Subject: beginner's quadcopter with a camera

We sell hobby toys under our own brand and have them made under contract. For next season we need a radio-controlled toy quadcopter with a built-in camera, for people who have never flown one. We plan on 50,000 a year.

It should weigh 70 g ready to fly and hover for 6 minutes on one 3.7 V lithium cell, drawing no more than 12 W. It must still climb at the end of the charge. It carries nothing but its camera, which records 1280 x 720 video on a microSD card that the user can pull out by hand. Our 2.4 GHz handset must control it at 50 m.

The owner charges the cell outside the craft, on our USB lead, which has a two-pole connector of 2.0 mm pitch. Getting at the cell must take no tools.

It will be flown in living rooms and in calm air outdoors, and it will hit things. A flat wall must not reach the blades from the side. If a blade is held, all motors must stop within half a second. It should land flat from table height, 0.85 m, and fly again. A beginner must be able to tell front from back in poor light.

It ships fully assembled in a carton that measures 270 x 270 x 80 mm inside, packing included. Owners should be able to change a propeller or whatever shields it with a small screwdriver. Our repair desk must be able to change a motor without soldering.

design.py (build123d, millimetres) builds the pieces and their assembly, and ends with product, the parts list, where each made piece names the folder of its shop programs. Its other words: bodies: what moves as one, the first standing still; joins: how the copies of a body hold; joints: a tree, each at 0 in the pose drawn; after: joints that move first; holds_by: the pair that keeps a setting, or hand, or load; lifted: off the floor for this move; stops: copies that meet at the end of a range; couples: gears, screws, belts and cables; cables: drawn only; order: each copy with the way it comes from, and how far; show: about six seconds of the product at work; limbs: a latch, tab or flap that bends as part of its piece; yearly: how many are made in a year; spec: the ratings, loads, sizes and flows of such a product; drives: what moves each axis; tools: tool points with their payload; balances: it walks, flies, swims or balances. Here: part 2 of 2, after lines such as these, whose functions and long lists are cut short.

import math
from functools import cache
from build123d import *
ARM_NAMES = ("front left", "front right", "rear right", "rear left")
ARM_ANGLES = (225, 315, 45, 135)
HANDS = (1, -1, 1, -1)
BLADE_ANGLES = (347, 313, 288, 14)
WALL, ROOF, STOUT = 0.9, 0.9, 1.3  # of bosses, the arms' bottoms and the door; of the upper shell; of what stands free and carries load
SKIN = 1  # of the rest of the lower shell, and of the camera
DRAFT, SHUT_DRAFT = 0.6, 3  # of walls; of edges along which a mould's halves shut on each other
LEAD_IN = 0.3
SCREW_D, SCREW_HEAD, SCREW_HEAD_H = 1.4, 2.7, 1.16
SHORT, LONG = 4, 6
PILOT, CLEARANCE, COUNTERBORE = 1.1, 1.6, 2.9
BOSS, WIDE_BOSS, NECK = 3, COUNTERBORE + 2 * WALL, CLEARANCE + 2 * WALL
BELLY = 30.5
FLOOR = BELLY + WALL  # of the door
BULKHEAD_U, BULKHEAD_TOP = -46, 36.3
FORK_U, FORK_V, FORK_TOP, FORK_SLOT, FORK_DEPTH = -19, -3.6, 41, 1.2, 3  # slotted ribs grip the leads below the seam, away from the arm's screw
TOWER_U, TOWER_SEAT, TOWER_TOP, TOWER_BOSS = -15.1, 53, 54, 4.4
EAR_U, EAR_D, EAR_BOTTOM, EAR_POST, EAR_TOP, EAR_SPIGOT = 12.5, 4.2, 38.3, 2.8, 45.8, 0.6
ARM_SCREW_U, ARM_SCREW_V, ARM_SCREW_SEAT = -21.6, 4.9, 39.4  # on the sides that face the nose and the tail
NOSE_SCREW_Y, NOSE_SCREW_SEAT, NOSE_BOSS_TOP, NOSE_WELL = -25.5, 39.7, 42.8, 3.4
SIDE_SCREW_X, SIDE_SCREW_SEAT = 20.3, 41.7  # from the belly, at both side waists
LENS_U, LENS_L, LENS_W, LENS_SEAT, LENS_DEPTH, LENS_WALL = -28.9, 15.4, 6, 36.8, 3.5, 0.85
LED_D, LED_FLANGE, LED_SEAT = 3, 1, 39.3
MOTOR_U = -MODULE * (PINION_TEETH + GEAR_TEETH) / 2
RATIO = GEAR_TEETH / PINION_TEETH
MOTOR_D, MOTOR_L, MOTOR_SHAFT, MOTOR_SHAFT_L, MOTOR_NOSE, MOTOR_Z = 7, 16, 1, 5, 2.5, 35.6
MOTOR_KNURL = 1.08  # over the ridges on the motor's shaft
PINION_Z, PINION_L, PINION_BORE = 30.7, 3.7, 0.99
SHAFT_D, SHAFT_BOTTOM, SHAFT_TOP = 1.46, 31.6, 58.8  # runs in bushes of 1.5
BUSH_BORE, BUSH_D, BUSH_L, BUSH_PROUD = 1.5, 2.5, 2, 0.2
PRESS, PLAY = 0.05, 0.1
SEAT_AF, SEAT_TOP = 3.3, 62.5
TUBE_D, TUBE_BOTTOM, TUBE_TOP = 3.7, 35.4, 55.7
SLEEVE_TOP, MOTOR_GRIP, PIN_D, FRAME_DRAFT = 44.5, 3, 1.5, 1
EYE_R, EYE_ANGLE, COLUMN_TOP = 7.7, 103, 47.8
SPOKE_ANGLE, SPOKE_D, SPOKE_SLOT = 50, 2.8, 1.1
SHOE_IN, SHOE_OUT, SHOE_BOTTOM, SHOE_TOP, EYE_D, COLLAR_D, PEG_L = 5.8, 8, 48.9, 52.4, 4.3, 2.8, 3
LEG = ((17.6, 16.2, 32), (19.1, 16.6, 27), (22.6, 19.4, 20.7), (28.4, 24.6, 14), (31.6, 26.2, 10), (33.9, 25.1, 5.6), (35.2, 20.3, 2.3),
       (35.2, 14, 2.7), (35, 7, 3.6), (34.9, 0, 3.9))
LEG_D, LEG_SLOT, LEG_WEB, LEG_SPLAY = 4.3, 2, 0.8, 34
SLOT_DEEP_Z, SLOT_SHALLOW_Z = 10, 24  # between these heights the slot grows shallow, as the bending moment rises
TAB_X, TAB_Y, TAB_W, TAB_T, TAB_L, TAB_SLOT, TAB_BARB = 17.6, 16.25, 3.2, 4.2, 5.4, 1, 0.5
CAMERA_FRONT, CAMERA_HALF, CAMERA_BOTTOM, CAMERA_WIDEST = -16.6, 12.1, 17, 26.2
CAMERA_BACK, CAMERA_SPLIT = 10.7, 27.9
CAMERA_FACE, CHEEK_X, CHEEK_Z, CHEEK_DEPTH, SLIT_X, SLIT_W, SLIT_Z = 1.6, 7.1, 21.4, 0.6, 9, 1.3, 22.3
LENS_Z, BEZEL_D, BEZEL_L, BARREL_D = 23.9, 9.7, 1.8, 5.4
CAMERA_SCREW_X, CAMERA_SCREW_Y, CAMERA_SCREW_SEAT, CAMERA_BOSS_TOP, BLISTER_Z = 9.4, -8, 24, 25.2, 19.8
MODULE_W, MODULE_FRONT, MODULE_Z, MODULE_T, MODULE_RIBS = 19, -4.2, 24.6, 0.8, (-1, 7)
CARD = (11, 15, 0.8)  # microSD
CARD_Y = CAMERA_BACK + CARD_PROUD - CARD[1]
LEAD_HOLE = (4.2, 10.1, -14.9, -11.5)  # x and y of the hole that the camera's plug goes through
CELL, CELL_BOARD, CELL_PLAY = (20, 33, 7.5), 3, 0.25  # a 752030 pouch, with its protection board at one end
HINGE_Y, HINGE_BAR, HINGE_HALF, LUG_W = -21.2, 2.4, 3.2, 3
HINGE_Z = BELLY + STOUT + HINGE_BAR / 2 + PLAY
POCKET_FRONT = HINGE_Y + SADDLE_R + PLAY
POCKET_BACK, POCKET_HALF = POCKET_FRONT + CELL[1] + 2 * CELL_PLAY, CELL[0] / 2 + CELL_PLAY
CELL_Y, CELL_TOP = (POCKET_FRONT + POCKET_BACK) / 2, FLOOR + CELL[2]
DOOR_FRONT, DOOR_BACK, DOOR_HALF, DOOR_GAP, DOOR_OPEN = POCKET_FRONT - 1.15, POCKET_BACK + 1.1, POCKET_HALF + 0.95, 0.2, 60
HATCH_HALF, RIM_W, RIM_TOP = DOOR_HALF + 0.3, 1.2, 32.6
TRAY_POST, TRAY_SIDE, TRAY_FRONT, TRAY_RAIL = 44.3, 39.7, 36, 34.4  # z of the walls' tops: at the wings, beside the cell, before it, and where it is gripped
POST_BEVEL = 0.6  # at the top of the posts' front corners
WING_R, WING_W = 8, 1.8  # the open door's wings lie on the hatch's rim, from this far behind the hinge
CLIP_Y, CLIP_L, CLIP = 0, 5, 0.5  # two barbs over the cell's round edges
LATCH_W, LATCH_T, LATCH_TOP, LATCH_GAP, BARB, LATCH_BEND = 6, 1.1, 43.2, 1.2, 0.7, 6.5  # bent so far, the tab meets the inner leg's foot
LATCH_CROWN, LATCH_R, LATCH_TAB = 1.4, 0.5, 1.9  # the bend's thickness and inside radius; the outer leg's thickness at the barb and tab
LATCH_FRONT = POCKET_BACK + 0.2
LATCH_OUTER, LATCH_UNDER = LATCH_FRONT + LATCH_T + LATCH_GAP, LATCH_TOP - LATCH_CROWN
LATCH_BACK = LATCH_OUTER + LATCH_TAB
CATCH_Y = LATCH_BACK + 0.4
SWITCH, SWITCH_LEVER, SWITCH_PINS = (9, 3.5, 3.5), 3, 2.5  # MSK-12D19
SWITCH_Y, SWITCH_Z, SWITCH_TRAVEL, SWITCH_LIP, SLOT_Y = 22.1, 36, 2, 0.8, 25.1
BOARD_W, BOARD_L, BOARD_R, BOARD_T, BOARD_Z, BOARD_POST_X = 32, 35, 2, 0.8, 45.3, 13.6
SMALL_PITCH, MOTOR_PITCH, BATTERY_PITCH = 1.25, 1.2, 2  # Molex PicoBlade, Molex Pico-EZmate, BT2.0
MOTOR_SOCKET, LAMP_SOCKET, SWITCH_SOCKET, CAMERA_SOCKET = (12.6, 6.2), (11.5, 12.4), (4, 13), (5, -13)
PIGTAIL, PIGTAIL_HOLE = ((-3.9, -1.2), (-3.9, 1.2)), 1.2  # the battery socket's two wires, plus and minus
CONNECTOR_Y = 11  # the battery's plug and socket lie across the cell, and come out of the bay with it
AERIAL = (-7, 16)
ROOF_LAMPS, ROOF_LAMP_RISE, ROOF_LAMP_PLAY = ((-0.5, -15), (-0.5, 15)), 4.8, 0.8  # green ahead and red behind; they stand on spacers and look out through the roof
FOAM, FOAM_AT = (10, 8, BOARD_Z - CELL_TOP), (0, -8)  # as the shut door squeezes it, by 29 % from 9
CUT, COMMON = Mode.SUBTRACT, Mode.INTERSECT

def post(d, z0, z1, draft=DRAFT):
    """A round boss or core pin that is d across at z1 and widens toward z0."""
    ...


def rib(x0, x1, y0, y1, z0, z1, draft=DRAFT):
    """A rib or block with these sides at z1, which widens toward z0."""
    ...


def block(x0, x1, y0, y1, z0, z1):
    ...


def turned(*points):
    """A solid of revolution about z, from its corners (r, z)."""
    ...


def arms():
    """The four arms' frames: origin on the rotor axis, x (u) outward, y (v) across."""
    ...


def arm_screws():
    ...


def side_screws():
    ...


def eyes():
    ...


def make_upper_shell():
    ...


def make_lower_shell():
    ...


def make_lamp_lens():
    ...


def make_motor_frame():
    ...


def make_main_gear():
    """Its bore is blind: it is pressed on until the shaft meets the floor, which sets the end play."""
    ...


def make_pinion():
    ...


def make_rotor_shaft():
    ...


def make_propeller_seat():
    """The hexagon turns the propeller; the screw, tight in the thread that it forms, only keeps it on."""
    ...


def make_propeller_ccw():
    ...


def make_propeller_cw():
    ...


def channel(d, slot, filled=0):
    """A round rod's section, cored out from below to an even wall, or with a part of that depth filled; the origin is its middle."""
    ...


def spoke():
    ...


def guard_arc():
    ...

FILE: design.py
def make_guard():
    with BuildPart() as guard:
        with BuildSketch(Plane.XZ.rotated((0, 0, -EYE_ANGLE))):
            Polygon((SHOE_IN, SHOE_BOTTOM), (SHOE_OUT, SHOE_BOTTOM), (SHOE_OUT - 0.06, SHOE_TOP), (SHOE_IN + 0.06, SHOE_TOP), align=None)
            fillet(vertices().group_by(Axis.Y)[-1], 0.5)
        revolve(axis=Axis.Z, revolution_arc=2 * EYE_ANGLE)
        with Locations(*eyes()):
            add(turned((0, SHOE_BOTTOM), (EYE_D / 2, SHOE_BOTTOM), (EYE_D / 2 - 0.04, SHOE_TOP - 0.1), (EYE_D / 2 - 0.3, SHOE_TOP + 0.15), (0, SHOE_TOP + 0.15)))
        with Locations(*[Rot(0, 0, a) for a in (-SPOKE_ANGLE, 0, SPOKE_ANGLE)]):
            add(spoke())
        add(guard_arc())
        with Locations(*eyes()):
            add(post(COLLAR_D, SHOE_BOTTOM, COLUMN_TOP))
        with Locations(*eyes()[1:]):
            add(turned((0, COLUMN_TOP), (PIN_D / 2, COLUMN_TOP), (PIN_D / 2, COLUMN_TOP - PEG_L + LEAD_IN), (PIN_D / 2 - LEAD_IN, COLUMN_TOP - PEG_L), (0, COLUMN_TOP - PEG_L)))
            add(post(COLLAR_D - 0.3, SHOE_TOP + 1, SHOE_BOTTOM + 1, 1), mode=CUT)
        with Locations(eyes()[0]):
            add([post(COUNTERBORE - 0.1, SHOE_TOP + 1, SHOE_BOTTOM + 1), post(CLEARANCE - 0.1, COLUMN_TOP - 1, SHOE_TOP, 0)], mode=CUT)
    return guard.part


def leg_pull():
    return Vector(math.cos(math.radians(LEG_SPLAY)), 0, math.sin(math.radians(LEG_SPLAY)))


def leg_line():
    return Edge.make_spline([(x, -y, z) for x, y, z in LEG[:-1]] + list(LEG[::-1]))


def leg_tab():
    """A split tab with two barbs. It rises outward at the leg's splay, so that it leaves the mould with the leg."""
    ends = []
    for x, less, rise in ((-TAB_T / 2, 0, 0), (TAB_T / 2, 0.06, TAB_T * math.tan(math.radians(LEG_SPLAY)))):
        side, slot = TAB_W / 2 - less, TAB_SLOT / 2 + less
        ledge, tip = BELLY + TAB_L + PLAY + rise + less, BELLY + TAB_L + 2 + rise - less
        half = [(side, BELLY - 1.2), (side, ledge), (side + TAB_BARB, ledge), (side + TAB_BARB, ledge + 0.3), (side - 0.15, tip), (slot + 0.2, tip), (slot, BELLY + 0.2 + rise - less)]
        ends.append(Wire.make_polygon([(x, y, z) for y, z in half + [(-y, z) for y, z in half[::-1]]]))
    return Solid.make_loft(ends, ruled=True)


def make_leg():
    line, sections = leg_line(), []
    for k in range(49):
        way = line % (k / 48)
        plane = Plane(line @ (k / 48), x_dir=leg_pull().cross(way), z_dir=way)
        up = min(max((plane.origin.Z - SLOT_DEEP_Z) / (SLOT_SHALLOW_Z - SLOT_DEEP_Z), 0), 1)
        sections.append(channel(LEG_D, LEG_SLOT, 0.9 * up * up * (3 - 2 * up)).moved(Location(plane)))
    with BuildPart() as leg:
        add(Solid.make_loft(sections))
        with Locations(Plane(LEG[-1], x_dir=(0, 1, 0), z_dir=leg_pull())):  # a web across the runner's hollow
            add(rib(-LEG_WEB / 2, LEG_WEB / 2, -LEG_SLOT / 2 - 0.2, LEG_SLOT / 2 + 0.2, LEG_SLOT / 2 + 0.2, 0.55 - LEG_D / 2))
        add(block(0, 40, -30, 30, BELLY, 40), mode=CUT)
        with Locations((TAB_X, TAB_Y), (TAB_X, -TAB_Y)):
            add(leg_tab())
    return leg.part


def camera_screws():
    return [Pos(s * CAMERA_SCREW_X, CAMERA_SCREW_Y) for s in (1, -1)]


def camera_body(less, face=None):
    """The camera's tub up to the belly, less a wall: an oval trough with a blister round each screw."""
    half, top = CAMERA_HALF - less, BELLY
    with BuildPart() as body:
        with BuildSketch(Plane.XZ):
            with BuildLine():
                EllipticalCenterArc((0, CAMERA_WIDEST), half, CAMERA_WIDEST - CAMERA_BOTTOM - less, start_angle=180, arc_size=180)
                Polyline((half, CAMERA_WIDEST), (half + 0.15, top), (-half - 0.15, top), (-half, CAMERA_WIDEST))
            make_face()
        extrude(amount=20, both=True)
        with BuildSketch(Plane.XY.offset(top)):
            Polygon(*[(s * 16, y) for s, y in ((-1, CAMERA_FRONT + (face or less)), (1, CAMERA_FRONT + (face or less)), (1, CAMERA_BACK - less), (-1, CAMERA_BACK - less))], align=None)
        extrude(amount=-16, taper=DRAFT, mode=COMMON)
        with BuildSketch(Plane.XY.offset(top)):
            with Locations((0, CAMERA_SCREW_Y)):
                RectangleRounded(2 * (half + 0.75), 8 - 2 * less, 2.4 - less)
        extrude(amount=BLISTER_Z + less - top, taper=1)
    return body.part


def tub_notches():
    """The two slits in the camera's face, the lens's notch and the card's slot; all are open upward."""
    r = BARREL_D / 2 + 0.05
    with BuildPart() as notches:
        add([rib(s * SLIT_X - SLIT_W / 2, s * SLIT_X + SLIT_W / 2, -20, CAMERA_FRONT + CHEEK_DEPTH, CAMERA_SPLIT + 1, SLIT_Z) for s in (1, -1)])
        add(rib(-r, r, -20, -13, CAMERA_SPLIT + 1, LENS_Z))
        with Locations(Location((0, -16.5, LENS_Z), (90, 0, 0))):
            Cylinder(r, 7)
        add(block(-CARD[0] / 2 - 0.4, CARD[0] / 2 + 0.4, CAMERA_BACK - 2, 20, MODULE_Z + MODULE_T + 0.2, 30))
    return notches.part


def make_camera_tub():
    with BuildPart() as room:
        add(camera_body(SKIN, CAMERA_FACE))
        with Locations(*camera_screws()):
            add(post(WIDE_BOSS, 16, CAMERA_BOSS_TOP), mode=CUT)
        for s in (1, -1):
            add(rib(s * CAMERA_SCREW_X, s * 14, CAMERA_SCREW_Y - 1.5, CAMERA_SCREW_Y + 1.5, 17, CAMERA_BOSS_TOP), mode=CUT)
            add([rib(s * (MODULE_W / 2 - 1.6), s * 14, y - SKIN / 2, y + SKIN / 2, 16, MODULE_Z) for y in MODULE_RIBS], mode=CUT)
    with BuildPart() as tub:
        add(camera_body(0))
        add([room.part, block(-20, 20, -20, 20, CAMERA_SPLIT, 40)], mode=CUT)
        with Locations(*camera_screws()):
            add([post(COUNTERBORE, 17, CAMERA_SCREW_SEAT), post(CLEARANCE, 20, CAMERA_SPLIT, 0)], mode=CUT)
        for s in (1, -1):
            add(rib(s * CHEEK_X, s * 15, -20, CAMERA_FRONT + CHEEK_DEPTH, 16, CHEEK_Z), mode=CUT)
        add(tub_notches(), mode=CUT)
    return tub.part


def make_camera_lid():
    under = BELLY - SKIN
    with BuildPart() as lid:
        add(camera_body(0))
        add(block(-20, 20, -20, 20, 10, CAMERA_SPLIT), mode=CUT)
        extrude(section(camera_body(SKIN, CAMERA_FACE), Plane.XY.offset(CAMERA_SPLIT), mode=Mode.PRIVATE), under - CAMERA_SPLIT, dir=(0, 0, 1), mode=CUT)
        for s in (1, -1):  # ribs that keep the module down and the lid in the tub
            add([rib(s * (MODULE_W / 2 - 1.6), s * (CAMERA_HALF - SKIN - 0.15), y - SKIN / 2, y + SKIN / 2, under + 0.1, MODULE_Z + MODULE_T + 0.05) for y in MODULE_RIBS])
            add([block(s * (CAMERA_HALF - SKIN - 0.5), s * (CAMERA_HALF - 0.4), y - SKIN / 2, y + SKIN / 2, CAMERA_SPLIT, under + 0.1) for y in MODULE_RIBS])
        with Locations(*camera_screws()):
            add(post(BOSS + 0.25, under - 1, BELLY + 1, 0), mode=CUT)
        add(block(*LEAD_HOLE, under - 1, BELLY + 1), mode=CUT)
        with BuildSketch(Plane.XY.offset(under)):  # a window that the door covers
            with Locations((0, -1)):
                RectangleRounded(13, 18, 2)
        extrude(amount=SKIN, mode=CUT)
    return lid.part


def make_lens_bezel():
    r, bore = BEZEL_D / 2, (BARREL_D + PLAY) / 2
    with BuildPart() as bezel:
        with BuildSketch(Plane.XZ):
            Polygon((bore + 0.2, 0), (r, 0), (r - 0.1, BEZEL_L), (r - 1.3, BEZEL_L), (bore, BEZEL_L - 0.6), (bore, 0.2), align=None)
            fillet(vertices().group_by(Axis.Y)[-1].sort_by(Axis.X)[-1], 0.6)
        revolve(axis=Axis.Z)
    return bezel.part


def latch_sides():
    """The room between the U spring's two drafted sides."""
    half, top = LATCH_W / 2, LATCH_W / 2 - (LATCH_TOP + 0.1 - BELLY) * math.tan(math.radians(SHUT_DRAFT))
    with BuildPart() as sides:
        with BuildSketch(Plane.XZ):
            Polygon((half, 0), (half, BELLY), (top, LATCH_TOP + 0.1), (-top, LATCH_TOP + 0.1), (-half, BELLY), (-half, 0), align=None)
        extrude(amount=-50)
    return sides.part


def tray_outline(front=0.13):
    """The door's side wall, as y and z: a post for the wing, which leans back by front, a wall along the cell, and a rail where fingers take the cell."""
    step, back = CLIP_Y + CLIP_L / 2 + 1, (TRAY_RAIL - BELLY) * math.tan(math.radians(SHUT_DRAFT))
    return [(DOOR_FRONT, BELLY), (DOOR_BACK, BELLY), (DOOR_BACK - back, TRAY_RAIL), (step + 4, TRAY_RAIL), (step, TRAY_SIDE), (HINGE_Y + 10, TRAY_SIDE),
            (HINGE_Y + 7.3, TRAY_POST), (DOOR_FRONT + front, TRAY_POST), (DOOR_FRONT, HINGE_Z)]


def wing_outline():
    """A wing's y and z with the door shut; its first side lies flat on the rim when the door is open."""
    angle = math.radians(DOOR_OPEN)
    foot = Vector(HINGE_Y, HINGE_Z) + Vector(WING_R, RIM_TOP - HINGE_Z).rotate(Axis.Z, DOOR_OPEN)
    return [(foot.X, foot.Y), (foot.X + (TRAY_POST - foot.Y) / math.tan(angle), TRAY_POST), (POCKET_FRONT - 0.3, TRAY_POST), (POCKET_FRONT + 0.2, foot.Y + 1)]


def clip_room(s):
    """The tapered room of one of the cell's two barbs, down to the belly."""
    return rib(s * (CELL[0] / 2 - CLIP), s * (POCKET_HALF + 0.2), CLIP_Y - CLIP_L / 2, CLIP_Y + CLIP_L / 2, BELLY, TRAY_SIDE, SHUT_DRAFT)


def clip_windows():
    """Under the barbs, so that they need no slide."""
    return [clip_room(s) & block(-POCKET_HALF, POCKET_HALF, -30, 30, BELLY, FLOOR) for s in (1, -1)]


def post_bevel(s):
    """A bevel that grows up a post's front corner, so that the mould's parting leans there."""
    slope = math.tan(math.radians(DRAFT))
    foot, side = Vector(s * (DOOR_HALF + slope * (HINGE_Z - BELLY)), DOOR_FRONT, HINGE_Z), DOOR_HALF + slope * (TRAY_POST - BELLY)
    top = [Vector(s * (side - a), DOOR_FRONT + b, TRAY_POST) for a, b in ((0, POST_BEVEL), (POST_BEVEL, 0))]
    return Solid.extrude(Face(Wire.make_polygon([foot, *top])), (s, -1, 1))


def make_battery_door():
    lean, tip = math.tan(math.radians(DRAFT)) * (TRAY_POST - BELLY), CELL[0] / 2 - CLIP
    with BuildPart() as door:
        with BuildSketch(Plane.YZ):
            Polygon(*tray_outline(), align=None)
        extrude(amount=HATCH_HALF, both=True)
        with BuildSketch(Plane.XZ):
            Polygon((-DOOR_HALF, BELLY), (DOOR_HALF, BELLY), (DOOR_HALF + lean, TRAY_POST), (-DOOR_HALF - lean, TRAY_POST), align=None)
        extrude(amount=30, both=True, mode=COMMON)
        add(rib(-POCKET_HALF, POCKET_HALF, POCKET_FRONT, POCKET_BACK, 50, FLOOR), mode=CUT)
        add([rib(-HINGE_HALF, HINGE_HALF, -30, POCKET_FRONT + 0.4, 50, BELLY), rib(2 - POCKET_HALF, POCKET_HALF - 2, -30, 0, 50, TRAY_FRONT)], mode=CUT)
        add([rib(-LATCH_W / 2 - 1.2, LATCH_W / 2 + 1.2, 0, 30, 50, FLOOR), block(*LEAD_HOLE[:2], LEAD_HOLE[2] - 1.4, LEAD_HOLE[3], BELLY, FLOOR), *clip_windows()], mode=CUT)
        add([post_bevel(s) for s in (1, -1)], mode=CUT)
        with BuildSketch(Plane.YZ.offset(HINGE_HALF + 0.06), Plane.YZ.offset(-HINGE_HALF - 0.06 - LUG_W)):  # lugs
            with Locations((HINGE_Y, HINGE_Z)):
                Circle(HINGE_BAR / 2)
                Polygon((0, -HINGE_BAR / 2), (2, -1.9), (2, 2.6), (0, HINGE_BAR / 2), align=None)
        extrude(amount=LUG_W)
        with Locations(Location((0, HINGE_Y, HINGE_Z), (0, 90, 0))):
            Cylinder(HINGE_BAR / 2, 2 * HINGE_HALF + 1)
        for s in (1, -1):
            with BuildSketch(Plane.YZ.offset(s * (DOOR_HALF - 0.3))):
                Polygon(*wing_outline(), align=None)
            extrude(amount=s * (WING_W + 0.3))
            with BuildSketch(Plane.XZ.offset(-CLIP_Y)):  # a barb over the cell
                barb = ((POCKET_HALF, FLOOR), (POCKET_HALF - 0.07, CELL_TOP - 1.3), (tip, CELL_TOP - 0.5), (tip, CELL_TOP - 0.1), (POCKET_HALF, TRAY_SIDE), (DOOR_HALF - 0.3, TRAY_SIDE), (DOOR_HALF - 0.3, FLOOR))
                Polygon(*[(s * x, z) for x, z in barb[::-s]], align=None)
            add(extrude(amount=CLIP_L, both=True, mode=Mode.PRIVATE) & clip_room(s))
        with BuildSketch(Plane.YZ):  # the U spring with its barb and finger tab
            inner, outer, back, slant, catch = LATCH_FRONT, LATCH_OUTER, LATCH_BACK, 0.08, BELLY + SKIN + PLAY
            Polygon((inner - slant, BELLY), (inner + LATCH_T - slant, BELLY), (inner + LATCH_T + slant, LATCH_UNDER), (outer - slant, LATCH_UNDER),
                    (outer + slant, BELLY - 1.8), (back, BELLY - 1.8), (back, catch), (CATCH_Y + BARB, catch), (CATCH_Y + BARB, catch + 0.4), (back - 0.2, catch + 3.2),
                    (outer + LATCH_T - slant, LATCH_TOP), (inner + slant, LATCH_TOP), align=None)
            fillet(vertices().group_by(Axis.Y)[-1], LATCH_T + LATCH_R)
            fillet(vertices().filter_by_position(Axis.Y, LATCH_UNDER - 0.01, LATCH_UNDER + 0.01).filter_by_position(Axis.X, inner + 1, outer), LATCH_R)
        add(extrude(amount=LATCH_W, both=True, mode=Mode.PRIVATE) & latch_sides())
        with Locations(*camera_screws()):
            add(post(BOSS, BELLY, CAMERA_BOSS_TOP))
            add(post(PILOT, CAMERA_SCREW_SEAT, BELLY + 0.1, 0), mode=CUT)
    return door.part


# Sockets on the flight board, in the board's coordinates: the origin is the footprint's middle and the leads leave along -y.
def arm_sockets(x, y):
    signs = [(round(math.copysign(1, math.cos(math.radians(a)))), round(math.copysign(1, math.sin(math.radians(a))))) for a in ARM_ANGLES]
    return [Pos(sx * x, sy * y, BOARD_T) * Rot(0, 0, 90 * sx) for sx, sy in signs]


def motor_sockets():
    return arm_sockets(*MOTOR_SOCKET)


def small_sockets():
    """Four for the lamps, one for the switch."""
    return arm_sockets(*LAMP_SOCKET) + [Pos(*SWITCH_SOCKET, BOARD_T) * Rot(0, 0, 180)]


def camera_socket():
    return Pos(*CAMERA_SOCKET, BOARD_T)


def socket_pins():
    """The frame and the number of pins of each socket that stands in holes."""
    return [(place, 2) for place in small_sockets()] + [(camera_socket(), 3)]


def make_flight_board():
    with BuildPart() as board:
        with BuildSketch():
            RectangleRounded(BOARD_W, BOARD_L, BOARD_R)
            with Locations((BOARD_POST_X, 0), (-BOARD_POST_X, 0)):
                Circle(CLEARANCE / 2, mode=CUT)
            with Locations(AERIAL, *[tuple((place * Pos(SMALL_PITCH * (k - (count - 1) / 2), 0)).position)[:2] for place, count in socket_pins() for k in range(count)]):
                Circle(0.25, mode=CUT)
            with Locations(*PIGTAIL):
                Circle(PIGTAIL_HOLE / 2, mode=CUT)
            with Locations(*[(x + s * 1.25, y) for x, y in ROOF_LAMPS for s in (1, -1)]):
                Circle(0.45, mode=CUT)
        extrude(amount=BOARD_T)
    return board.part


SMALL_MOUTH, SMALL_HEIGHT = 4.45, 3.4  # PicoBlade
MOTOR_MOUTH, MOTOR_HEIGHT = 2.5, 1.4  # Pico-EZmate
CONNECTOR, CONNECTOR_NOSE = (7.5, 5.4, 3.2), 4  # each half of the BT2.0 pair, and how far the plug goes in


def make_socket(count):
    half = (count - 1) * SMALL_PITCH / 2 + 1.5
    with BuildPart() as socket:
        add(block(-half, half, -SMALL_MOUTH, 1.05, 0, SMALL_HEIGHT))
        add([block(-half + 0.5, half - 0.5, -SMALL_MOUTH, -1.2, 0.4, SMALL_HEIGHT - 0.5), block(-0.5, 0.5, -SMALL_MOUTH, -1.2, 1, SMALL_HEIGHT)], mode=CUT)  # mouth and keyway
        with GridLocations(SMALL_PITCH, 1, count, 1):
            add(post(0.3, 0, -BOARD_T - 0.8, 0))
    return socket.part


def make_plug(count):
    half = (count - 1) * SMALL_PITCH / 2 + 1.5
    with BuildPart() as plug:
        add([block(-half + 0.49, half - 0.49, -SMALL_MOUTH, -1.2, 0.39, SMALL_HEIGHT - 0.49), block(-0.4, 0.4, -SMALL_MOUTH, -1.6, 1, SMALL_HEIGHT - 0.1)])
        add(block(-half, half, -SMALL_MOUTH - 1, -SMALL_MOUTH, 0.2, SMALL_HEIGHT - 0.2))
    return plug.part


def make_motor_socket():
    with BuildPart() as socket:  # surface mounted; its plug is pressed in from above, and fits one way only
        add(block(-2.1, 2.1, -MOTOR_MOUTH, 2, 0, MOTOR_HEIGHT))
        add([block(-1.6, 1.6, -2, 1.4, 0.3, MOTOR_HEIGHT), block(-1.1, 1.1, -MOTOR_MOUTH, -2, 0.3, MOTOR_HEIGHT)], mode=CUT)
    return socket.part


def make_motor_plug():
    with BuildPart() as plug:
        add([block(-1.61, 1.61, -2.01, 1.41, 0.3, MOTOR_HEIGHT + 0.15), block(-1.05, 1.05, -MOTOR_MOUTH, -2, 0.3, MOTOR_HEIGHT + 0.15)])
    return plug.part


def make_battery_socket():
    length, width, height = CONNECTOR
    with BuildPart() as socket:  # its mouth is at x = 0, and its wires leave along +x
        add(block(0, length, -width / 2, width / 2, 0, height))
        add([block(0, CONNECTOR_NOSE, 0.5 - width / 2, width / 2 - 0.5, 0.5, height - 0.5), block(0, CONNECTOR_NOSE, -0.5, 0.5, 1, height)], mode=CUT)  # mouth and keyway
    return socket.part


def make_battery_plug():
    length, width, height = CONNECTOR
    with BuildPart() as plug:
        add(block(-length, 0, -width / 2, width / 2, 0, height))
        add([block(0, CONNECTOR_NOSE - PLAY, 0.49 - width / 2, width / 2 - 0.49, 0.49, height - 0.49), block(0, CONNECTOR_NOSE - PLAY, -0.4, 0.4, 1, height - 0.1)])
    return plug.part

def make_screw(length):
    r, head = SCREW_D / 2, SCREW_HEAD / 2
    with BuildPart() as screw:
        add(turned((0, -length), (0.15, -length), (r, 0.8 * SCREW_D - length), (r, 0), (head, 0), (head, 0.67), (0.95, SCREW_HEAD_H), (0, SCREW_HEAD_H)))
        with Locations((0, 0, SCREW_HEAD_H)), PolarLocations(0, 2, angular_range=180):
            Box(1.5, 0.35, 1.2, mode=CUT)
    return screw.part


def make_motor_can():
    with BuildPart() as can:
        add(post(MOTOR_D, 0, -MOTOR_L, 0))
        fillet(can.edges().group_by(Axis.Z)[-1], 0.4)
        add(post(MOTOR_NOSE, 0, 0.5, 0))
        add([post(MOTOR_D - 1, -MOTOR_L, 0.4 - MOTOR_L, 0), post(MOTOR_SHAFT + 0.06, 0.5, 2 - MOTOR_L, 0)], mode=CUT)
    return can.part


def make_motor_shaft():
    with BuildPart() as shaft:
        add(post(MOTOR_SHAFT, MOTOR_SHAFT_L, 3 - MOTOR_L, 0))
        chamfer(shaft.edges().group_by(Axis.Z)[-1], 0.1)
        with PolarLocations(0, 8):  # the knurl that the pinion is pressed on
            add(block(0.3, MOTOR_KNURL / 2, -0.04, 0.04, MOTOR_Z - PINION_Z - PINION_L + 0.6, MOTOR_Z - PINION_Z - 0.2))
    return shaft.part


def make_bush():
    with BuildPart() as bush:
        add(post(BUSH_D, 0, BUSH_L, 0))
        chamfer(bush.edges().filter_by(GeomType.CIRCLE), 0.15)
        Hole(BUSH_BORE / 2)
    return bush.part


def make_lamp():
    with BuildPart() as lamp:  # legs cropped for the lead
        add([post(3.8, 0, LED_FLANGE, 0), post(LED_D, LED_FLANGE, 3.66, 0)])
        with Locations((0, 0, 3.66)):
            Sphere(LED_D / 2)
        add([block(s * 1, s * 1.5, -0.25, 0.25, -2, 0) for s in (1, -1)])
    return lamp.part


def make_roof_lamp():
    with BuildPart() as lamp:  # on its spacer, with legs that go through the board
        add(make_lamp())
        add(post(3.8, -ROOF_LAMP_RISE, 0, 0))
        add([block(s * 1, s * 1.5, -0.25, 0.25, -ROOF_LAMP_RISE - BOARD_T - 0.8, 0) for s in (1, -1)])
    return lamp.part


def make_cell():
    width, length, thick = CELL
    with BuildPart() as cell:  # the protection board lies under tape at the -y end
        add(block(-width / 2, width / 2, -length / 2 + CELL_BOARD, length / 2, 0, thick))
        fillet(cell.edges().filter_by(Axis.Y), 2.2)
        add(block(-width / 2 + 2, width / 2 - 2, -length / 2, -length / 2 + CELL_BOARD, 1, thick - 2))
    return cell.part


def make_foam_pad():
    with BuildPart() as pad:
        Box(*FOAM, align=(Align.CENTER, Align.CENTER, Align.MAX))
    return pad.part


def make_strain_relief():
    with BuildPart() as bead:  # under the board, round the battery socket's leads
        with BuildSketch():
            SlotOverall(math.dist(*PIGTAIL) + 3.2, 3.2, rotation=90)
        extrude(amount=-1.8, taper=15)
        with Locations(*[(0, y) for x, y in PIGTAIL]):
            add(post(PIGTAIL_HOLE + 0.2, 0, -2, 0), mode=CUT)
    return bead.part


def make_switch_body():
    length, depth, height = SWITCH
    with BuildPart() as body:  # lies on its back: the lever looks along +y, the pins up
        Box(length, depth, height)
        add(block(-2.1, 2.1, depth / 2 - 1, depth / 2, -0.85, 0.85), mode=CUT)
        with GridLocations(SWITCH_PINS, 1, 3, 1):
            add(block(-0.3, 0.3, -0.2, 0.2, 0, height / 2 + 3.2))
    return body.part


def make_switch_lever():
    with BuildPart() as lever:
        add(block(-1, 1, SWITCH[1] / 2 - 0.95, SWITCH[1] / 2 + SWITCH_LEVER, -0.75, 0.75))
    return lever.part


def make_camera_module():
    front, back, top = CAMERA_FRONT + CAMERA_FACE + 0.15, CAMERA_BACK - SKIN - 0.2, MODULE_Z + MODULE_T
    with BuildPart() as module:
        add([block(-MODULE_W / 2, MODULE_W / 2, MODULE_FRONT, back, MODULE_Z, top), block(-4, 4, front + 2, MODULE_FRONT, MODULE_Z, top)])
        add([block(-4, 4, front, front + 4.5, LENS_Z - 4, LENS_Z + 4), block(-4, 4, 0, 8, MODULE_Z - 1, MODULE_Z), block(-6.8, 6.8, CARD_Y - 1, back, top, top + 1.8)])
        with Locations(Location((0, front, LENS_Z), (90, 0, 0))):
            add(post(BARREL_D, 0, front - CAMERA_FRONT + BEZEL_L - 0.6, 0))
            add(Solid.make_cone(1.8, 0.7, 0.5, Plane((0, 0, front - CAMERA_FRONT + BEZEL_L - 0.6), z_dir=(0, 0, -1))), mode=CUT)
        add(block(0.02 - CARD[0] / 2, CARD[0] / 2 - 0.02, CARD_Y, back, top + 0.52, top + 0.48 + CARD[2]), mode=CUT)  # its contacts pinch the card
    return module.part


def make_card():
    with BuildPart() as card:
        with BuildSketch():
            Polygon((-5.5, 0), (4.2, 0), (4.2, 5.2), (5.5, 6.4), (5.5, CARD[1]), (-5.5, CARD[1]), align=None)
        extrude(amount=CARD[2])
    return card.part


FLIP = Rot(180, 0, 0)
ON_BOARD = Pos(0, 0, BOARD_Z)
ON_CELL = Pos(0, CONNECTOR_Y, CELL_TOP)
CAMERA_AXIS = Location((0, CAMERA_FRONT, LENS_Z), (90, 0, 0))


def motors(hand):
    """The motors of the rotors that turn this way."""
    return [place * Pos(MOTOR_U, 0, MOTOR_Z) * FLIP for place, own in zip(arms(), HANDS) if own == hand]


def rotors():
    return [Pos(place.position) * Rot(0, 0, angle) for place, angle in zip(arms(), BLADE_ANGLES)]


if __name__ == "__main__":
    frame, can, spindle, pinion, gear, shaft = make_motor_frame(), make_motor_can(), make_motor_shaft(), make_pinion(), make_main_gear(), make_rotor_shaft()
    bush, seat, guard, leg, lamp, lens = make_bush(), make_propeller_seat(), make_guard(), make_leg(), make_lamp(), make_lamp_lens()
    ccw, cw, short, long = make_propeller_ccw(), make_propeller_cw(), make_screw(SHORT), make_screw(LONG)
    socket, plug = make_socket(2), make_plug(2)
    motor_socket, motor_plug = make_motor_socket(), make_motor_plug()
    assembly = Compound(children=[
        Location() * make_lower_shell(),  # Lower shell-1
        Location() * make_upper_shell(),  # Upper shell-1
        *[place * frame for place in arms()],  # Motor frame
        *[place * can for place in motors(-1)],  # Motor can
        *[place * spindle for place in motors(-1)],  # Motor shaft
        *[place * can for place in motors(1)],  # Reverse motor can
        *[place * spindle for place in motors(1)],  # Reverse motor shaft
        *[place * Pos(MOTOR_U, 0, PINION_Z) * pinion for place in arms()],  # Pinion
        *[place * gear for place in arms()],  # Main gear
        *[place * Pos(0, 0, SHAFT_BOTTOM) * shaft for place in arms()],  # Rotor shaft
        *[place * Pos(0, 0, z) * bush for z in (TUBE_BOTTOM - BUSH_PROUD, TUBE_TOP + BUSH_PROUD - BUSH_L) for place in arms()],  # Bush
        *[place * seat for place in rotors()],  # Propeller seat
        rotors()[0] * ccw,  # Front propeller CCW-1
        rotors()[1] * cw,  # Front propeller CW-1
        rotors()[2] * ccw,  # Rear propeller CCW-1
        rotors()[3] * cw,  # Rear propeller CW-1
        *[place * guard for place in arms()],  # Guard
        *[Rot(0, 0, a) * leg for a in (0, 180)],  # Leg
        *[place * Pos(LENS_U, 0, LENS_SEAT) * lens for place in arms()],  # Lamp lens
        *[place * Pos(LENS_U, 0, LED_SEAT + LED_FLANGE) * Rot(0, 0, 90) * FLIP * lamp for place in arms()[:2]],  # Front lamp
        *[place * Pos(LENS_U, 0, LED_SEAT + LED_FLANGE) * Rot(0, 0, 90) * FLIP * lamp for place in arms()[2:]],  # Rear lamp
        Location() * make_battery_door(),  # Battery door-1
        Pos(0, CELL_Y, FLOOR) * make_cell(),  # Battery-1
        Location() * make_camera_tub(),  # Camera tub-1
        Location() * make_camera_lid(),  # Camera lid-1
        Location() * make_camera_module(),  # Camera module-1
        CAMERA_AXIS * make_lens_bezel(),  # Lens bezel-1
        Pos(0, CARD_Y, MODULE_Z + MODULE_T + 0.5) * make_card(),  # Memory card-1
        ON_BOARD * make_flight_board(),  # Flight board-1
        ON_BOARD * Pos(*ROOF_LAMPS[0], BOARD_T + ROOF_LAMP_RISE) * make_roof_lamp(),  # Front roof lamp-1
        ON_BOARD * Pos(*ROOF_LAMPS[1], BOARD_T + ROOF_LAMP_RISE) * make_roof_lamp(),  # Rear roof lamp-1
        Pos(*FOAM_AT, BOARD_Z) * make_foam_pad(),  # Foam pad-1
        Pos(PIGTAIL[0][0], 0, BOARD_Z) * make_strain_relief(),  # Strain relief-1
        *[ON_BOARD * place * socket for place in small_sockets()],  # Lead socket
        *[ON_BOARD * place * plug for place in small_sockets()],  # Lead plug
        *[ON_BOARD * place * motor_socket for place in motor_sockets()],  # Motor socket
        *[ON_BOARD * place * motor_plug for place in motor_sockets()],  # Motor plug
        ON_CELL * make_battery_socket(),  # Battery socket-1
        ON_CELL * make_battery_plug(),  # Battery plug-1
        ON_BOARD * camera_socket() * make_socket(3),  # Camera socket-1
        ON_BOARD * camera_socket() * make_plug(3),  # Camera plug-1
        Pos(0, SWITCH_Y, SWITCH_Z) * make_switch_body(),  # Switch body-1
        Pos(-SWITCH_TRAVEL / 2, SWITCH_Y, SWITCH_Z) * make_switch_lever(),  # Switch lever-1
        *[place * Pos(EAR_U, 0, EAR_BOTTOM) * FLIP * long for place in arms()],  # Shell screw
        *[place * Pos(0, 0, ARM_SCREW_SEAT) * FLIP * long for place in arm_screws()],  # Shell screw
        Pos(0, NOSE_SCREW_Y, NOSE_SCREW_SEAT) * FLIP * long,  # Shell screw
        *[place * Pos(0, 0, SIDE_SCREW_SEAT) * FLIP * long for place in side_screws()],  # Shell screw
        *[place * Pos(EYE_R, 0, SHOE_BOTTOM + 1) * long for place in arms()],  # Guard screw
        *[place * Pos(0, 0, CAMERA_SCREW_SEAT) * FLIP * long for place in camera_screws()],  # Camera screw
        *[place * Pos(TOWER_U, 0, TOWER_SEAT) * short for place in arms()],  # Tower screw
        *[place * Pos(0, 0, SEAT_TOP + WALL) * short for place in rotors()],  # Propeller screw
        *[Pos(s * BOARD_POST_X, 0, BOARD_Z + BOARD_T) * short for s in (1, -1)],  # Board screw
    ])


def copies(name, count):
    return [f"{name}-{k + 1}" for k in range(count)]


def waypoint(place, at, way, body="airframe"):
    origin = place.position
    return [body, [round(c, 2) for c in (place * Pos(at)).position], [round(c, 2) for c in (place * Pos(way)).position - origin]]


def into_plug(place, offset):
    return waypoint(ON_BOARD * place, (offset, -SMALL_MOUTH - 1, SMALL_HEIGHT / 2), (0, 1, 0))


def arm_cables(k):
    """The motor's two leads go down the tower on the side away from the arm's screw; they and the lamp's two lie in the forks, below the seam."""
    arm, hand, found, z = arms()[k], HANDS[k], [], FORK_TOP - FORK_DEPTH + 0.8
    socket, lamp = ON_BOARD * motor_sockets()[k], small_sockets()[k]

    def along(route):
        return [waypoint(arm, (u, hand * v, w), (du, hand * dv, dw)) for (u, v, w), (du, dv, dw) in route]

    for s, colour in zip((1, -1), ("red", "blue") if hand < 0 else ("white", "black")):
        held = (FORK_V + 0.25 * s, z + 0.25 * s)
        route = [((MOTOR_U + 1.4, -1.6 + 0.4 * s, MOTOR_Z + MOTOR_L - 0.4), (-0.8, 0, 1)), ((MOTOR_U - 1.4, -1.9 + 0.4 * s, 52.4), (-1, -0.3, 0)), ((TOWER_U + 0.8, -2.9 + 0.35 * s, 49.2), (-0.3, -0.1, -1)),
                 ((TOWER_U - 0.5, -3.3 + 0.35 * s, 42.5), (-0.15, 0, -1)), ((FORK_U, *held), (-1, 0, 0)), ((BULKHEAD_U, *held), (-1, 0, 0))]
        found.append((0.7, colour, along(route) + [waypoint(socket, (hand * 5.5 + 0.5 * s, -9.5 + hand * 0.5 * s, -1.5), (-hand, 0.6, 0.5)),
                                                   waypoint(socket, (s * MOTOR_PITCH / 2, -MOTOR_MOUTH, 0.9), (0, 1, 0))]))
    for s, colour in zip((1, -1), ("yellow", "black")):
        route = [((LENS_U, 1.25 * s, LED_SEAT + 2.7), (-1, 0, 0)), ((BULKHEAD_U + 4, 0.4 * s, z + 0.3), (-1, 0, -0.15)), ((BULKHEAD_U, 0.3 * s, z), (-1, 0, 0.05))]
        found.append((0.6, colour, along(route) + [waypoint(ON_BOARD * lamp, (hand * 4.5 + 0.45 * s, -9.3 + hand * 0.45 * s, -1), (-hand, 0.4, 0.7)), into_plug(lamp, s * SMALL_PITCH / 2)]))
    return [{"d": d, "finish": f"{colour} pvc", "through": route} for d, colour, route in found]


def body_cables():
    """The battery socket's leads, 50 long, lie in a bight beside the tray and reach 30 out of the belly; the camera's has a bight over the hinge."""
    here, found = Location(), []
    length, height = CONNECTOR[0], CELL_TOP + CONNECTOR[2] / 2
    for s, colour, hole in zip((1, -1), ("red", "black"), PIGTAIL):
        y = CONNECTOR_Y + s * BATTERY_PITCH / 2
        route = [((-6.3 - 0.65 * s, POCKET_FRONT + 1.6, CELL_TOP - 2), (0, 0, 1)), ((-6.6 - 0.65 * s, -12.5, height + 0.5), (-0.1, 1, 0)), ((-9.6 - 0.65 * s, 0, height + 0.5), (-0.35, 1, 0)),
                 ((-11.7 - 0.7 * s, CONNECTOR_Y - 4.3, height + 0.3), (0, 1, 0)), ((-length, y, height), (1, 0, 0))]
        found.append((1.2, colour, [waypoint(here, *p, "door") for p in route]))
        route = [((17, y + 0.5, height + 1), (1, 0, 0)), ((21.4 + 0.7 * s, 7.4, height + 1), (0, -1, 0)), ((16, 3.4 - 0.65 * s, height + 1), (-1, 0, 0)),
                 ((hole[0] + 4.5, hole[1], height - 0.3), (-1, -0.1, 0)), ((*hole, BOARD_Z - 1.8), (0, 0, 1)), ((*hole, BOARD_Z), (0, 0, 1))]
        found.append((1.2, colour, [waypoint(here, (length, y, height), (1, 0, 0), "door"), *[waypoint(here, *p) for p in route]]))
    for s, colour in zip((1, 0, -1), ("yellow", "black", "red")):
        x = POCKET_HALF - 1.2 - 0.55 * s
        route = [((5.6 - 0.6 * s, MODULE_FRONT, MODULE_Z + MODULE_T / 2), (0, -1, 0)), ((5.8 - 0.6 * s, -9.5, 25.6), (0.2, -1, 0.3)), ((x, LEAD_HOLE[2] + 0.3, BELLY), (0, -1, 0.7)),
                 ((x, -16.3, 35.8), (0, 0, 1)), ((x - 2.2, DOOR_FRONT, 39), (-0.1, -1, 0.2))]
        bight = [((10.5, -23 - 0.55 * s, 41), (1, 0, 0.3)), ((13.2, -22.5 - 0.55 * s, 44.5), (0, 0, 1)), ((9, -21.7 - 0.55 * s, 47.6), (-1, 0, 0))]
        found.append((0.5, colour, [*[waypoint(here, *p, "door") for p in route], *[waypoint(here, *p) for p in bight], into_plug(camera_socket(), -s * SMALL_PITCH)]))
    for s, colour in zip((1, -1), ("black", "red")):
        route = [(((1 + s) * SWITCH_PINS / 2, SWITCH_Y, SWITCH_Z + SWITCH[2] / 2 + 3.2), (0.4, 0, 1)), ((3.6 + 0.8 * s, SWITCH_Y - 0.6, 46.6), (0.5, -0.7, 0.7))]
        found.append((0.5, colour, [*[waypoint(here, *p) for p in route], into_plug(small_sockets()[4], -s * SMALL_PITCH / 2)]))
    aerial = [((*AERIAL, BOARD_Z + BOARD_T), (0, 0.3, 1)), ((AERIAL[0] - 2, AERIAL[1] + 3.5, 48.5), (-0.7, 0.7, 0)), ((-27, 31, 47.5), (-1, 0.8, 0))]  # a quarter wave
    found.append((0.5, "white", [waypoint(here, *p) for p in aerial]))
    return [{"d": d, "finish": f"{colour} pvc", "through": route} for d, colour, route in found]


def motor(part, n):
    """The can or the shaft of drive n's motor."""
    return f"{'Reverse motor' if HANDS[n - 1] > 0 else 'Motor'} {part}-{HANDS[:n].count(HANDS[n - 1])}"


def plugging(copy, place):
    """A small plug comes down in front of its socket and slides in."""
    return {"put": [copy], "path": [[round(c, 1) for c in (place * Pos(0, -4, 0)).position - place.position], [0, 0, 12]]}


def drive_steps(n):
    return [{"group": f"spindle {n}", "steps": [{"put": [f"Rotor shaft-{n}"]}, {"put": [f"Propeller seat-{n}"], "from": UP, "travel": 8}]},
            {"group": f"motor {n}", "steps": [{"put": [motor("can", n), motor("shaft", n)]}, {"put": [f"Pinion-{n}"], "from": DOWN, "travel": 8}]},
            {"group": f"drive {n}", "steps": [
                {"put": [f"Motor frame-{n}"]}, {"put": [f"Bush-{n}"], "from": DOWN, "travel": 6}, {"put": [f"Bush-{n + 4}"], "from": UP, "travel": 6},
                {"put": [f"@spindle {n}"], "from": UP, "travel": 30}, {"put": [f"Main gear-{n}"], "from": DOWN, "travel": 8}, {"put": [f"@motor {n}"], "from": UP, "travel": 30}]},
            {"put": [f"@drive {n}"], "from": UP, "travel": 25}]


UP, DOWN = [0, 0, 1], [0, 0, -1]
NUMBERS = (1, 2, 3, 4)
PROPELLERS = ["Front propeller CCW-1", "Front propeller CW-1", "Rear propeller CCW-1", "Rear propeller CW-1"]
LAMPS = copies("Front lamp", 2) + copies("Rear lamp", 2)
SOLDERED = copies("Motor socket", 4) + copies("Lead socket", 5) + ["Camera socket-1", "Front roof lamp-1", "Rear roof lamp-1"]
WHITE, ORANGE = "white plastic", "#ff8a14 plastic"
MOTOR = "coreless motor 7 x 16, knurled shaft 1, 3.7 V, 50000 rpm, 3 A stalled, AWG 28 leads"
MOTORS = {"Motor": f"{MOTOR}, clockwise (red and blue)", "Reverse motor": f"{MOTOR}, anticlockwise (white and black)"}  # as seen from the shaft
SLIDE_SWITCH = "slide switch SPDT MSK-12D19, 9 x 3.5, 2 mm travel, lever 3, right angle"
LATCH_ROOT = [0, LATCH_OUTER + LATCH_T / 2, LATCH_UNDER]


def spin(turns):
    return {f"{name} rotor": hand * 360 * turns for name, hand in zip(ARM_NAMES, HANDS)}


product = {
    "name": "Toy camera quadcopter",
    "yearly": 50000,
    "balances": True,
    "pieces": {
        "Lower shell": {"folder": "lower_shell", "material": "ABS", "finish": WHITE},
        "Upper shell": {"folder": "upper_shell", "material": "ABS", "finish": ORANGE},
        "Motor frame": {"folder": "motor_frame", "material": "PA6", "finish": "#e8650f plastic"},
        "Pinion": {"folder": "pinion", "material": "PA6", "finish": WHITE},
        "Main gear": {"folder": "main_gear", "material": "acetal (POM)", "finish": WHITE},
        "Rotor shaft": {"folder": "rotor_shaft", "material": "stainless steel 420", "finish": "stainless steel"},
        "Propeller seat": {"folder": "propeller_seat", "material": "PA6", "finish": WHITE},
        "Front propeller CCW": {"folder": "propeller_ccw", "material": "PP", "finish": ORANGE},
        "Front propeller CW": {"folder": "propeller_cw", "material": "PP", "finish": ORANGE},
        "Rear propeller CCW": {"folder": "propeller_ccw", "material": "PP", "finish": WHITE},
        "Rear propeller CW": {"folder": "propeller_cw", "material": "PP", "finish": WHITE},
        "Guard": {"folder": "guard", "material": "PP", "finish": WHITE},
        "Leg": {"folder": "leg", "material": "PA6", "finish": WHITE},
        "Lamp lens": {"folder": "lamp_lens", "material": "PS", "finish": "clear"},
        "Battery door": {"folder": "battery_door", "material": "ABS", "finish": WHITE},
        "Camera tub": {"folder": "camera_tub", "material": "ABS", "finish": WHITE},
        "Camera lid": {"folder": "camera_lid", "material": "ABS", "finish": WHITE},
        "Lens bezel": {"folder": "lens_bezel", "material": "ABS", "finish": "chrome"},
        "Flight board": {"folder": "flight_board", "material": "FR4", "finish": "red"},
        **{f"{name} can": {"bought": sold, "material": "steel, nickel plated", "finish": "nickel", "grams": 2.5} for name, sold in MOTORS.items()},
        **{f"{name} shaft": {"bought": sold, "material": "stainless steel", "finish": "steel", "grams": 0.15} for name, sold in MOTORS.items()},
        "Bush": {"bought": "sintered bronze bush 1.5 x 2.5 x 2, oil filled", "material": "sintered bronze", "finish": "bronze", "grams": 0.04},
        "Front lamp": {"bought": "LED 3 mm, green, 20 mA, on a lead", "material": "epoxy", "finish": "green plastic", "grams": 0.08},
        "Rear lamp": {"bought": "LED 3 mm, red, 20 mA, on a lead", "material": "epoxy", "finish": "red plastic", "grams": 0.08},
        "Front roof lamp": {"bought": "LED 3 mm, green, 20 mA, on a nylon spacer of 4.8", "material": "epoxy", "finish": "green plastic", "grams": 0.12},
        "Rear roof lamp": {"bought": "LED 3 mm, red, 20 mA, on a nylon spacer of 4.8", "material": "epoxy", "finish": "red plastic", "grams": 0.12},
        "Battery": {"bought": "lithium polymer pouch cell 752030, 3.7 V, 380 mAh, 25 C (50 C for 10 s), with protection board and PTC thermistor", "material": "foil pouch, lithium polymer", "finish": "silver foil", "grams": 10},
        "Foam pad": {"bought": "self-adhesive foam pad 10 x 8 x 9", "material": "foam", "finish": "black foam", "grams": 0.03},
        "Strain relief": {"bought": "bead of hot-melt glue, which clamps the battery socket's leads", "material": "EVA", "finish": WHITE, "grams": 0.02},
        "Camera module": {"bought": "camera module 1280 x 720 with lens and microSD recorder, 3.7 V 0.6 W", "material": "FR4 and plastic", "finish": "black plastic", "grams": 2.2},
        "Memory card": {"bought": "microSD card 2 GB", "material": "plastic", "finish": "black plastic", "grams": 0.25},
        "Lead socket": {"bought": "PicoBlade 53048-0210 board socket, 2 poles, 1.25 pitch", "material": "PA6 and tinned bronze", "finish": "ivory plastic", "grams": 0.07},
        "Lead plug": {"bought": "PicoBlade 51021-0200 plug, 2 poles, 1.25 pitch", "material": "PA6 and tinned bronze", "finish": WHITE, "grams": 0.04},
        "Motor socket": {"bought": "Pico-EZmate 78171-0002 board socket, 2 poles, 1.2 pitch, 3 A", "material": "LCP and gold-plated bronze", "finish": "black plastic", "grams": 0.03},
        "Motor plug": {"bought": "Pico-EZmate 78172-0002 plug, 2 poles, 1.2 pitch, 3 A on AWG 28", "material": "LCP and gold-plated bronze", "finish": WHITE, "grams": 0.03},
        "Battery socket": {"bought": "BT2.0 socket on 50 mm of AWG 22 lead, 2 poles, 2.0 pitch, 9 A (15 A for 10 s)", "material": "PA6 and gold-plated brass", "finish": "ivory plastic", "grams": 0.55},
        "Battery plug": {"bought": "BT2.0 plug, 2 poles, 2.0 pitch, 9 A (15 A for 10 s)", "material": "PA6 and gold-plated brass", "finish": WHITE, "grams": 0.2},
        "Camera socket": {"bought": "PicoBlade 53048-0310 board socket, 3 poles, 1.25 pitch", "material": "PA6 and tinned bronze", "finish": "ivory plastic", "grams": 0.09},
        "Camera plug": {"bought": "PicoBlade 51021-0300 plug, 3 poles, 1.25 pitch", "material": "PA6 and tinned bronze", "finish": WHITE, "grams": 0.05},
        "Switch body": {"bought": SLIDE_SWITCH, "material": "zinc steel", "finish": "zinc steel", "grams": 0.25},
        "Switch lever": {"bought": SLIDE_SWITCH, "material": "pom", "finish": "black plastic", "grams": 0.04},
        **{f"{name} screw": {"bought": f"TAPPING {SCREW_D}x{LONG}"} for name in ("Shell", "Guard", "Camera")},
        **{f"{name} screw": {"bought": f"TAPPING {SCREW_D}x{SHORT}"} for name in ("Tower", "Propeller", "Board")}},
    "bodies": {
        "airframe": ["Lower shell-1"],
        **{f"{name} rotor": [f"Rotor shaft-{n}", f"Main gear-{n}", f"Propeller seat-{n}", propeller, f"Propeller screw-{n}"] for n, name, propeller in zip(NUMBERS, ARM_NAMES, PROPELLERS)},
        **{f"{name} motor": [motor("shaft", n), f"Pinion-{n}"] for n, name in zip(NUMBERS, ARM_NAMES)},
        "door": ["Battery door-1", "Battery-1", "Battery plug-1", "Battery socket-1", "Camera tub-1", "Camera lid-1", "Camera module-1", "Lens bezel-1", "Memory card-1", *copies("Camera screw", 2)],
        "lever": ["Switch lever-1"]},
    "joins": [
        *[[motor(part, n), f"{seat}-{n}", "press"] for n in NUMBERS for part, seat in (("can", "Motor frame"), ("shaft", "Pinion"))],
        *[[f"{hub}-{n}", f"Rotor shaft-{n}", "press"] for n in NUMBERS for hub in ("Main gear", "Propeller seat")],
        *[[f"Bush-{n + above}", f"Motor frame-{n}", "press"] for n in NUMBERS for above in (0, 4)],
        *[[copy, "Lower shell-1", "glue"] for copy in copies("Lamp lens", 4) + LAMPS],
        *[[copy, "Lower shell-1", "snap"] for copy in copies("Leg", 2)],
        *[[copy, "Flight board-1", "solder"] for copy in SOLDERED],
        ["Foam pad-1", "Flight board-1", "glue"], ["Strain relief-1", "Flight board-1", "glue"], ["Lens bezel-1", "Camera module-1", "glue"],
        # The plugs and the card are held by their sockets' sprung contacts and friction locks, and pull out by hand
        *[[f"{kind} plug-{k + 1}", f"{kind} socket-{k + 1}", "press"] for kind, count in (("Motor", 4), ("Lead", 5), ("Battery", 1), ("Camera", 1)) for k in range(count)],
        ["Memory card-1", "Camera module-1", "press"],
        ["Battery-1", "Battery door-1", "snap"], ["Battery plug-1", "Battery-1", "rests"], ["Battery socket-1", "Battery-1", "rests"]],
    "joints": [
        *[{"name": f"{name} rotor", "type": "hinge", "on": "airframe", "moves": f"{name} rotor", "at": list((place * Pos(0, 0, TUBE_TOP)).position), "axis": UP} for name, place in zip(ARM_NAMES, arms())],
        *[{"name": f"{name} motor", "type": "hinge", "on": "airframe", "moves": f"{name} motor", "at": list((place * Pos(MOTOR_U, 0, MOTOR_Z)).position), "axis": UP} for name, place in zip(ARM_NAMES, arms())],
        {"name": "door", "type": "hinge", "on": "airframe", "moves": "door", "at": [0, HINGE_Y, HINGE_Z], "axis": [-1, 0, 0], "range": [0, DOOR_OPEN], "after": {"latch": LATCH_BEND},
         "holds_by": ["Battery door-1", "Lower shell-1"], "lifted": True},
        {"name": "power switch", "type": "slide", "on": "airframe", "moves": "lever", "at": [0, SWITCH_Y, SWITCH_Z], "axis": [1, 0, 0], "range": [0, SWITCH_TRAVEL]}],
    "limbs": [{"name": "latch", "of": "Battery door-1", "box": [[-LATCH_W / 2 - 0.3, LATCH_OUTER - 0.3, BELLY - 2.5], [LATCH_W / 2 + 0.3, LATCH_BACK + 1.5, LATCH_UNDER]],
               "at": LATCH_ROOT, "axis": [-1, 0, 0], "range": [0, LATCH_BEND]}],
    "stops": [{"joint": "door", "at": DOOR_OPEN, "between": ["Battery door-1", "Lower shell-1"]}],
    "couples": [{"follows": f"{name} motor", "drive": f"{name} rotor", "ratio": -RATIO, "between": [f"Pinion-{n}", f"Main gear-{n}"]} for n, name in zip(NUMBERS, ARM_NAMES)],
    # The motor gives 0.69 mN m an ampere, through 53:11 at 90 %. It takes 0.9 A in hover and 1.2 A at full throttle; on starting, U1 holds it to 2.4 A.
    # The propeller lifts its quarter of the weight at 4700 rpm with 2.3 mN m. With 0.08 ohm in the supply and as much in each motor's path,
    # full throttle gives 1.5 times that on a fresh cell, 1.35 times (5500 rpm) at half charge and 1.2 times at the end.
    "drives": [{"joint": f"{name} rotor", "by": [motor("can", n), motor("shaft", n)], "rated": 0.0033, "peak": 0.0069, "speed": 33000} for n, name in zip(NUMBERS, ARM_NAMES)],
    "tools": [{"on": "Camera module-1", "at": [0, CAMERA_FRONT - BEZEL_L, LENS_Z], "payload_kg": 0}],
    # Cell: 3.7 V, 9.5 A and twice that in a burst, by its plug and the socket's red and black leads (AWG 22) to J10.
    #   The switch (J9) turns on the pass transistor Q6; off, it cuts the drives and all else.
    # VBAT, 3.7 V behind Q6, 3.2 A in hover, 5.3 A at full throttle and 9.8 A while all four motors start: the motors (J1 to J4, 3 A plugs on AWG 28,
    #   switched by Q1 to Q4, each with a flyback diode), the lamps (J5 to J8 and two on the board, 10 mA each, switched by Q5) and the camera (J11, 0.16 A: yellow trigger on pin 1, black ground on 2, red supply on 3).
    # Each motor's current returns through a shunt (R17 to R20) that U1 reads: it limits the current, and stops all four if one draws, for 0.3 s,
    #   over 1.4 times what a free rotor takes at that throttle and cell voltage (read at R2 and R3), as a blocked one does, warm or cold.
    # +3V0, from the regulator U4, which VBAT enables, 40 mA: the controller U1, the six-axis sensor U2 and the radio U3, whose aerial is the white wire.
    # The motors run open loop: there are no brakes or encoders. U1 takes its firmware, which is no part of this design, through four pads.
    "cables": [cable for k in range(4) for cable in arm_cables(k)] + body_cables(),
    "order": [
        {"put": ["Lower shell-1"]},
        {"put": copies("Lamp lens", 4), "from": DOWN, "travel": 12},
        {"put": LAMPS, "from": UP, "travel": 15},
        {"put": ["Switch body-1", "Switch lever-1"], "path": [[0, 0, SWITCH_LIP + 0.1], [0, -6, 0], [0, 0, 20]]},
        {"put": ["Battery door-1"], "from": UP, "travel": 25},
        {"group": "camera", "steps": [
            {"put": ["Camera tub-1"]},
            {"put": ["Camera module-1"], "from": UP, "travel": 12},
            {"put": ["Camera lid-1"], "from": UP, "travel": 8},
            {"put": ["Lens bezel-1"], "from": [0, -1, 0], "travel": 5},
            {"put": ["Memory card-1"], "from": [0, 1, 0], "travel": 18}]},
        {"put": ["@camera"], "from": DOWN, "travel": 12},
        {"put": copies("Camera screw", 2), "from": DOWN, "travel": 15},
        {"put": ["Battery-1"], "from": UP, "travel": 20},
        *[step for n in NUMBERS for step in drive_steps(n)],
        {"group": "board", "steps": [
            {"put": ["Flight board-1"]},
            {"put": SOLDERED, "from": UP, "travel": 6},
            {"put": ["Foam pad-1", "Strain relief-1"], "from": DOWN, "travel": 8}]},
        {"put": ["@board"], "from": UP, "travel": 20},
        {"put": copies("Board screw", 2), "from": UP, "travel": 10},
        {"put": copies("Motor plug", 4), "from": UP, "travel": 10},
        *[plugging(copy, place) for copy, place in zip(copies("Lead plug", 5), small_sockets())],
        plugging("Camera plug-1", camera_socket()),
        # With the switch off, the board's socket and the cell's plug are joined on their leads above the rear right arm, and slid in under the board, in front of the latch
        {"group": "connector", "steps": [{"put": ["Battery socket-1"]}, {"put": ["Battery plug-1"], "from": [-1, 0, 0], "travel": 8}]},
        {"put": ["@connector"], "path": [[0, 0, 1.5], [11, 0, 0], [5, 10, 0], [0, 0, 12]]},
        {"put": ["Upper shell-1"], "from": UP, "travel": 35},
        {"put": copies("Shell screw", 11), "from": DOWN, "travel": 20},
        {"put": copies("Tower screw", 4), "from": UP, "travel": 10},
        {"put": copies("Guard", 4), "from": UP, "travel": 22},
        {"put": copies("Guard screw", 4), "from": UP, "travel": 12},
        {"put": PROPELLERS, "from": UP, "travel": 15},
        {"put": copies("Propeller screw", 4), "from": UP, "travel": 10},
        {"put": copies("Leg", 2), "from": DOWN, "travel": 14}],
    "show": [
        {"move": {"power switch": SWITCH_TRAVEL}, "seconds": 0.5},
        {"light": True, "seconds": 0.5},
        {"move": spin(1), "seconds": 1.5},
        {"move": spin(7), "seconds": 3.5, "steady": True}],
    "spec": {"size": [240, 240, 65], "grams": 70, "volts": 3.7, "watts": 12, "run_hours": 0.1},  # 85 % of the cell's charge, in hover
}
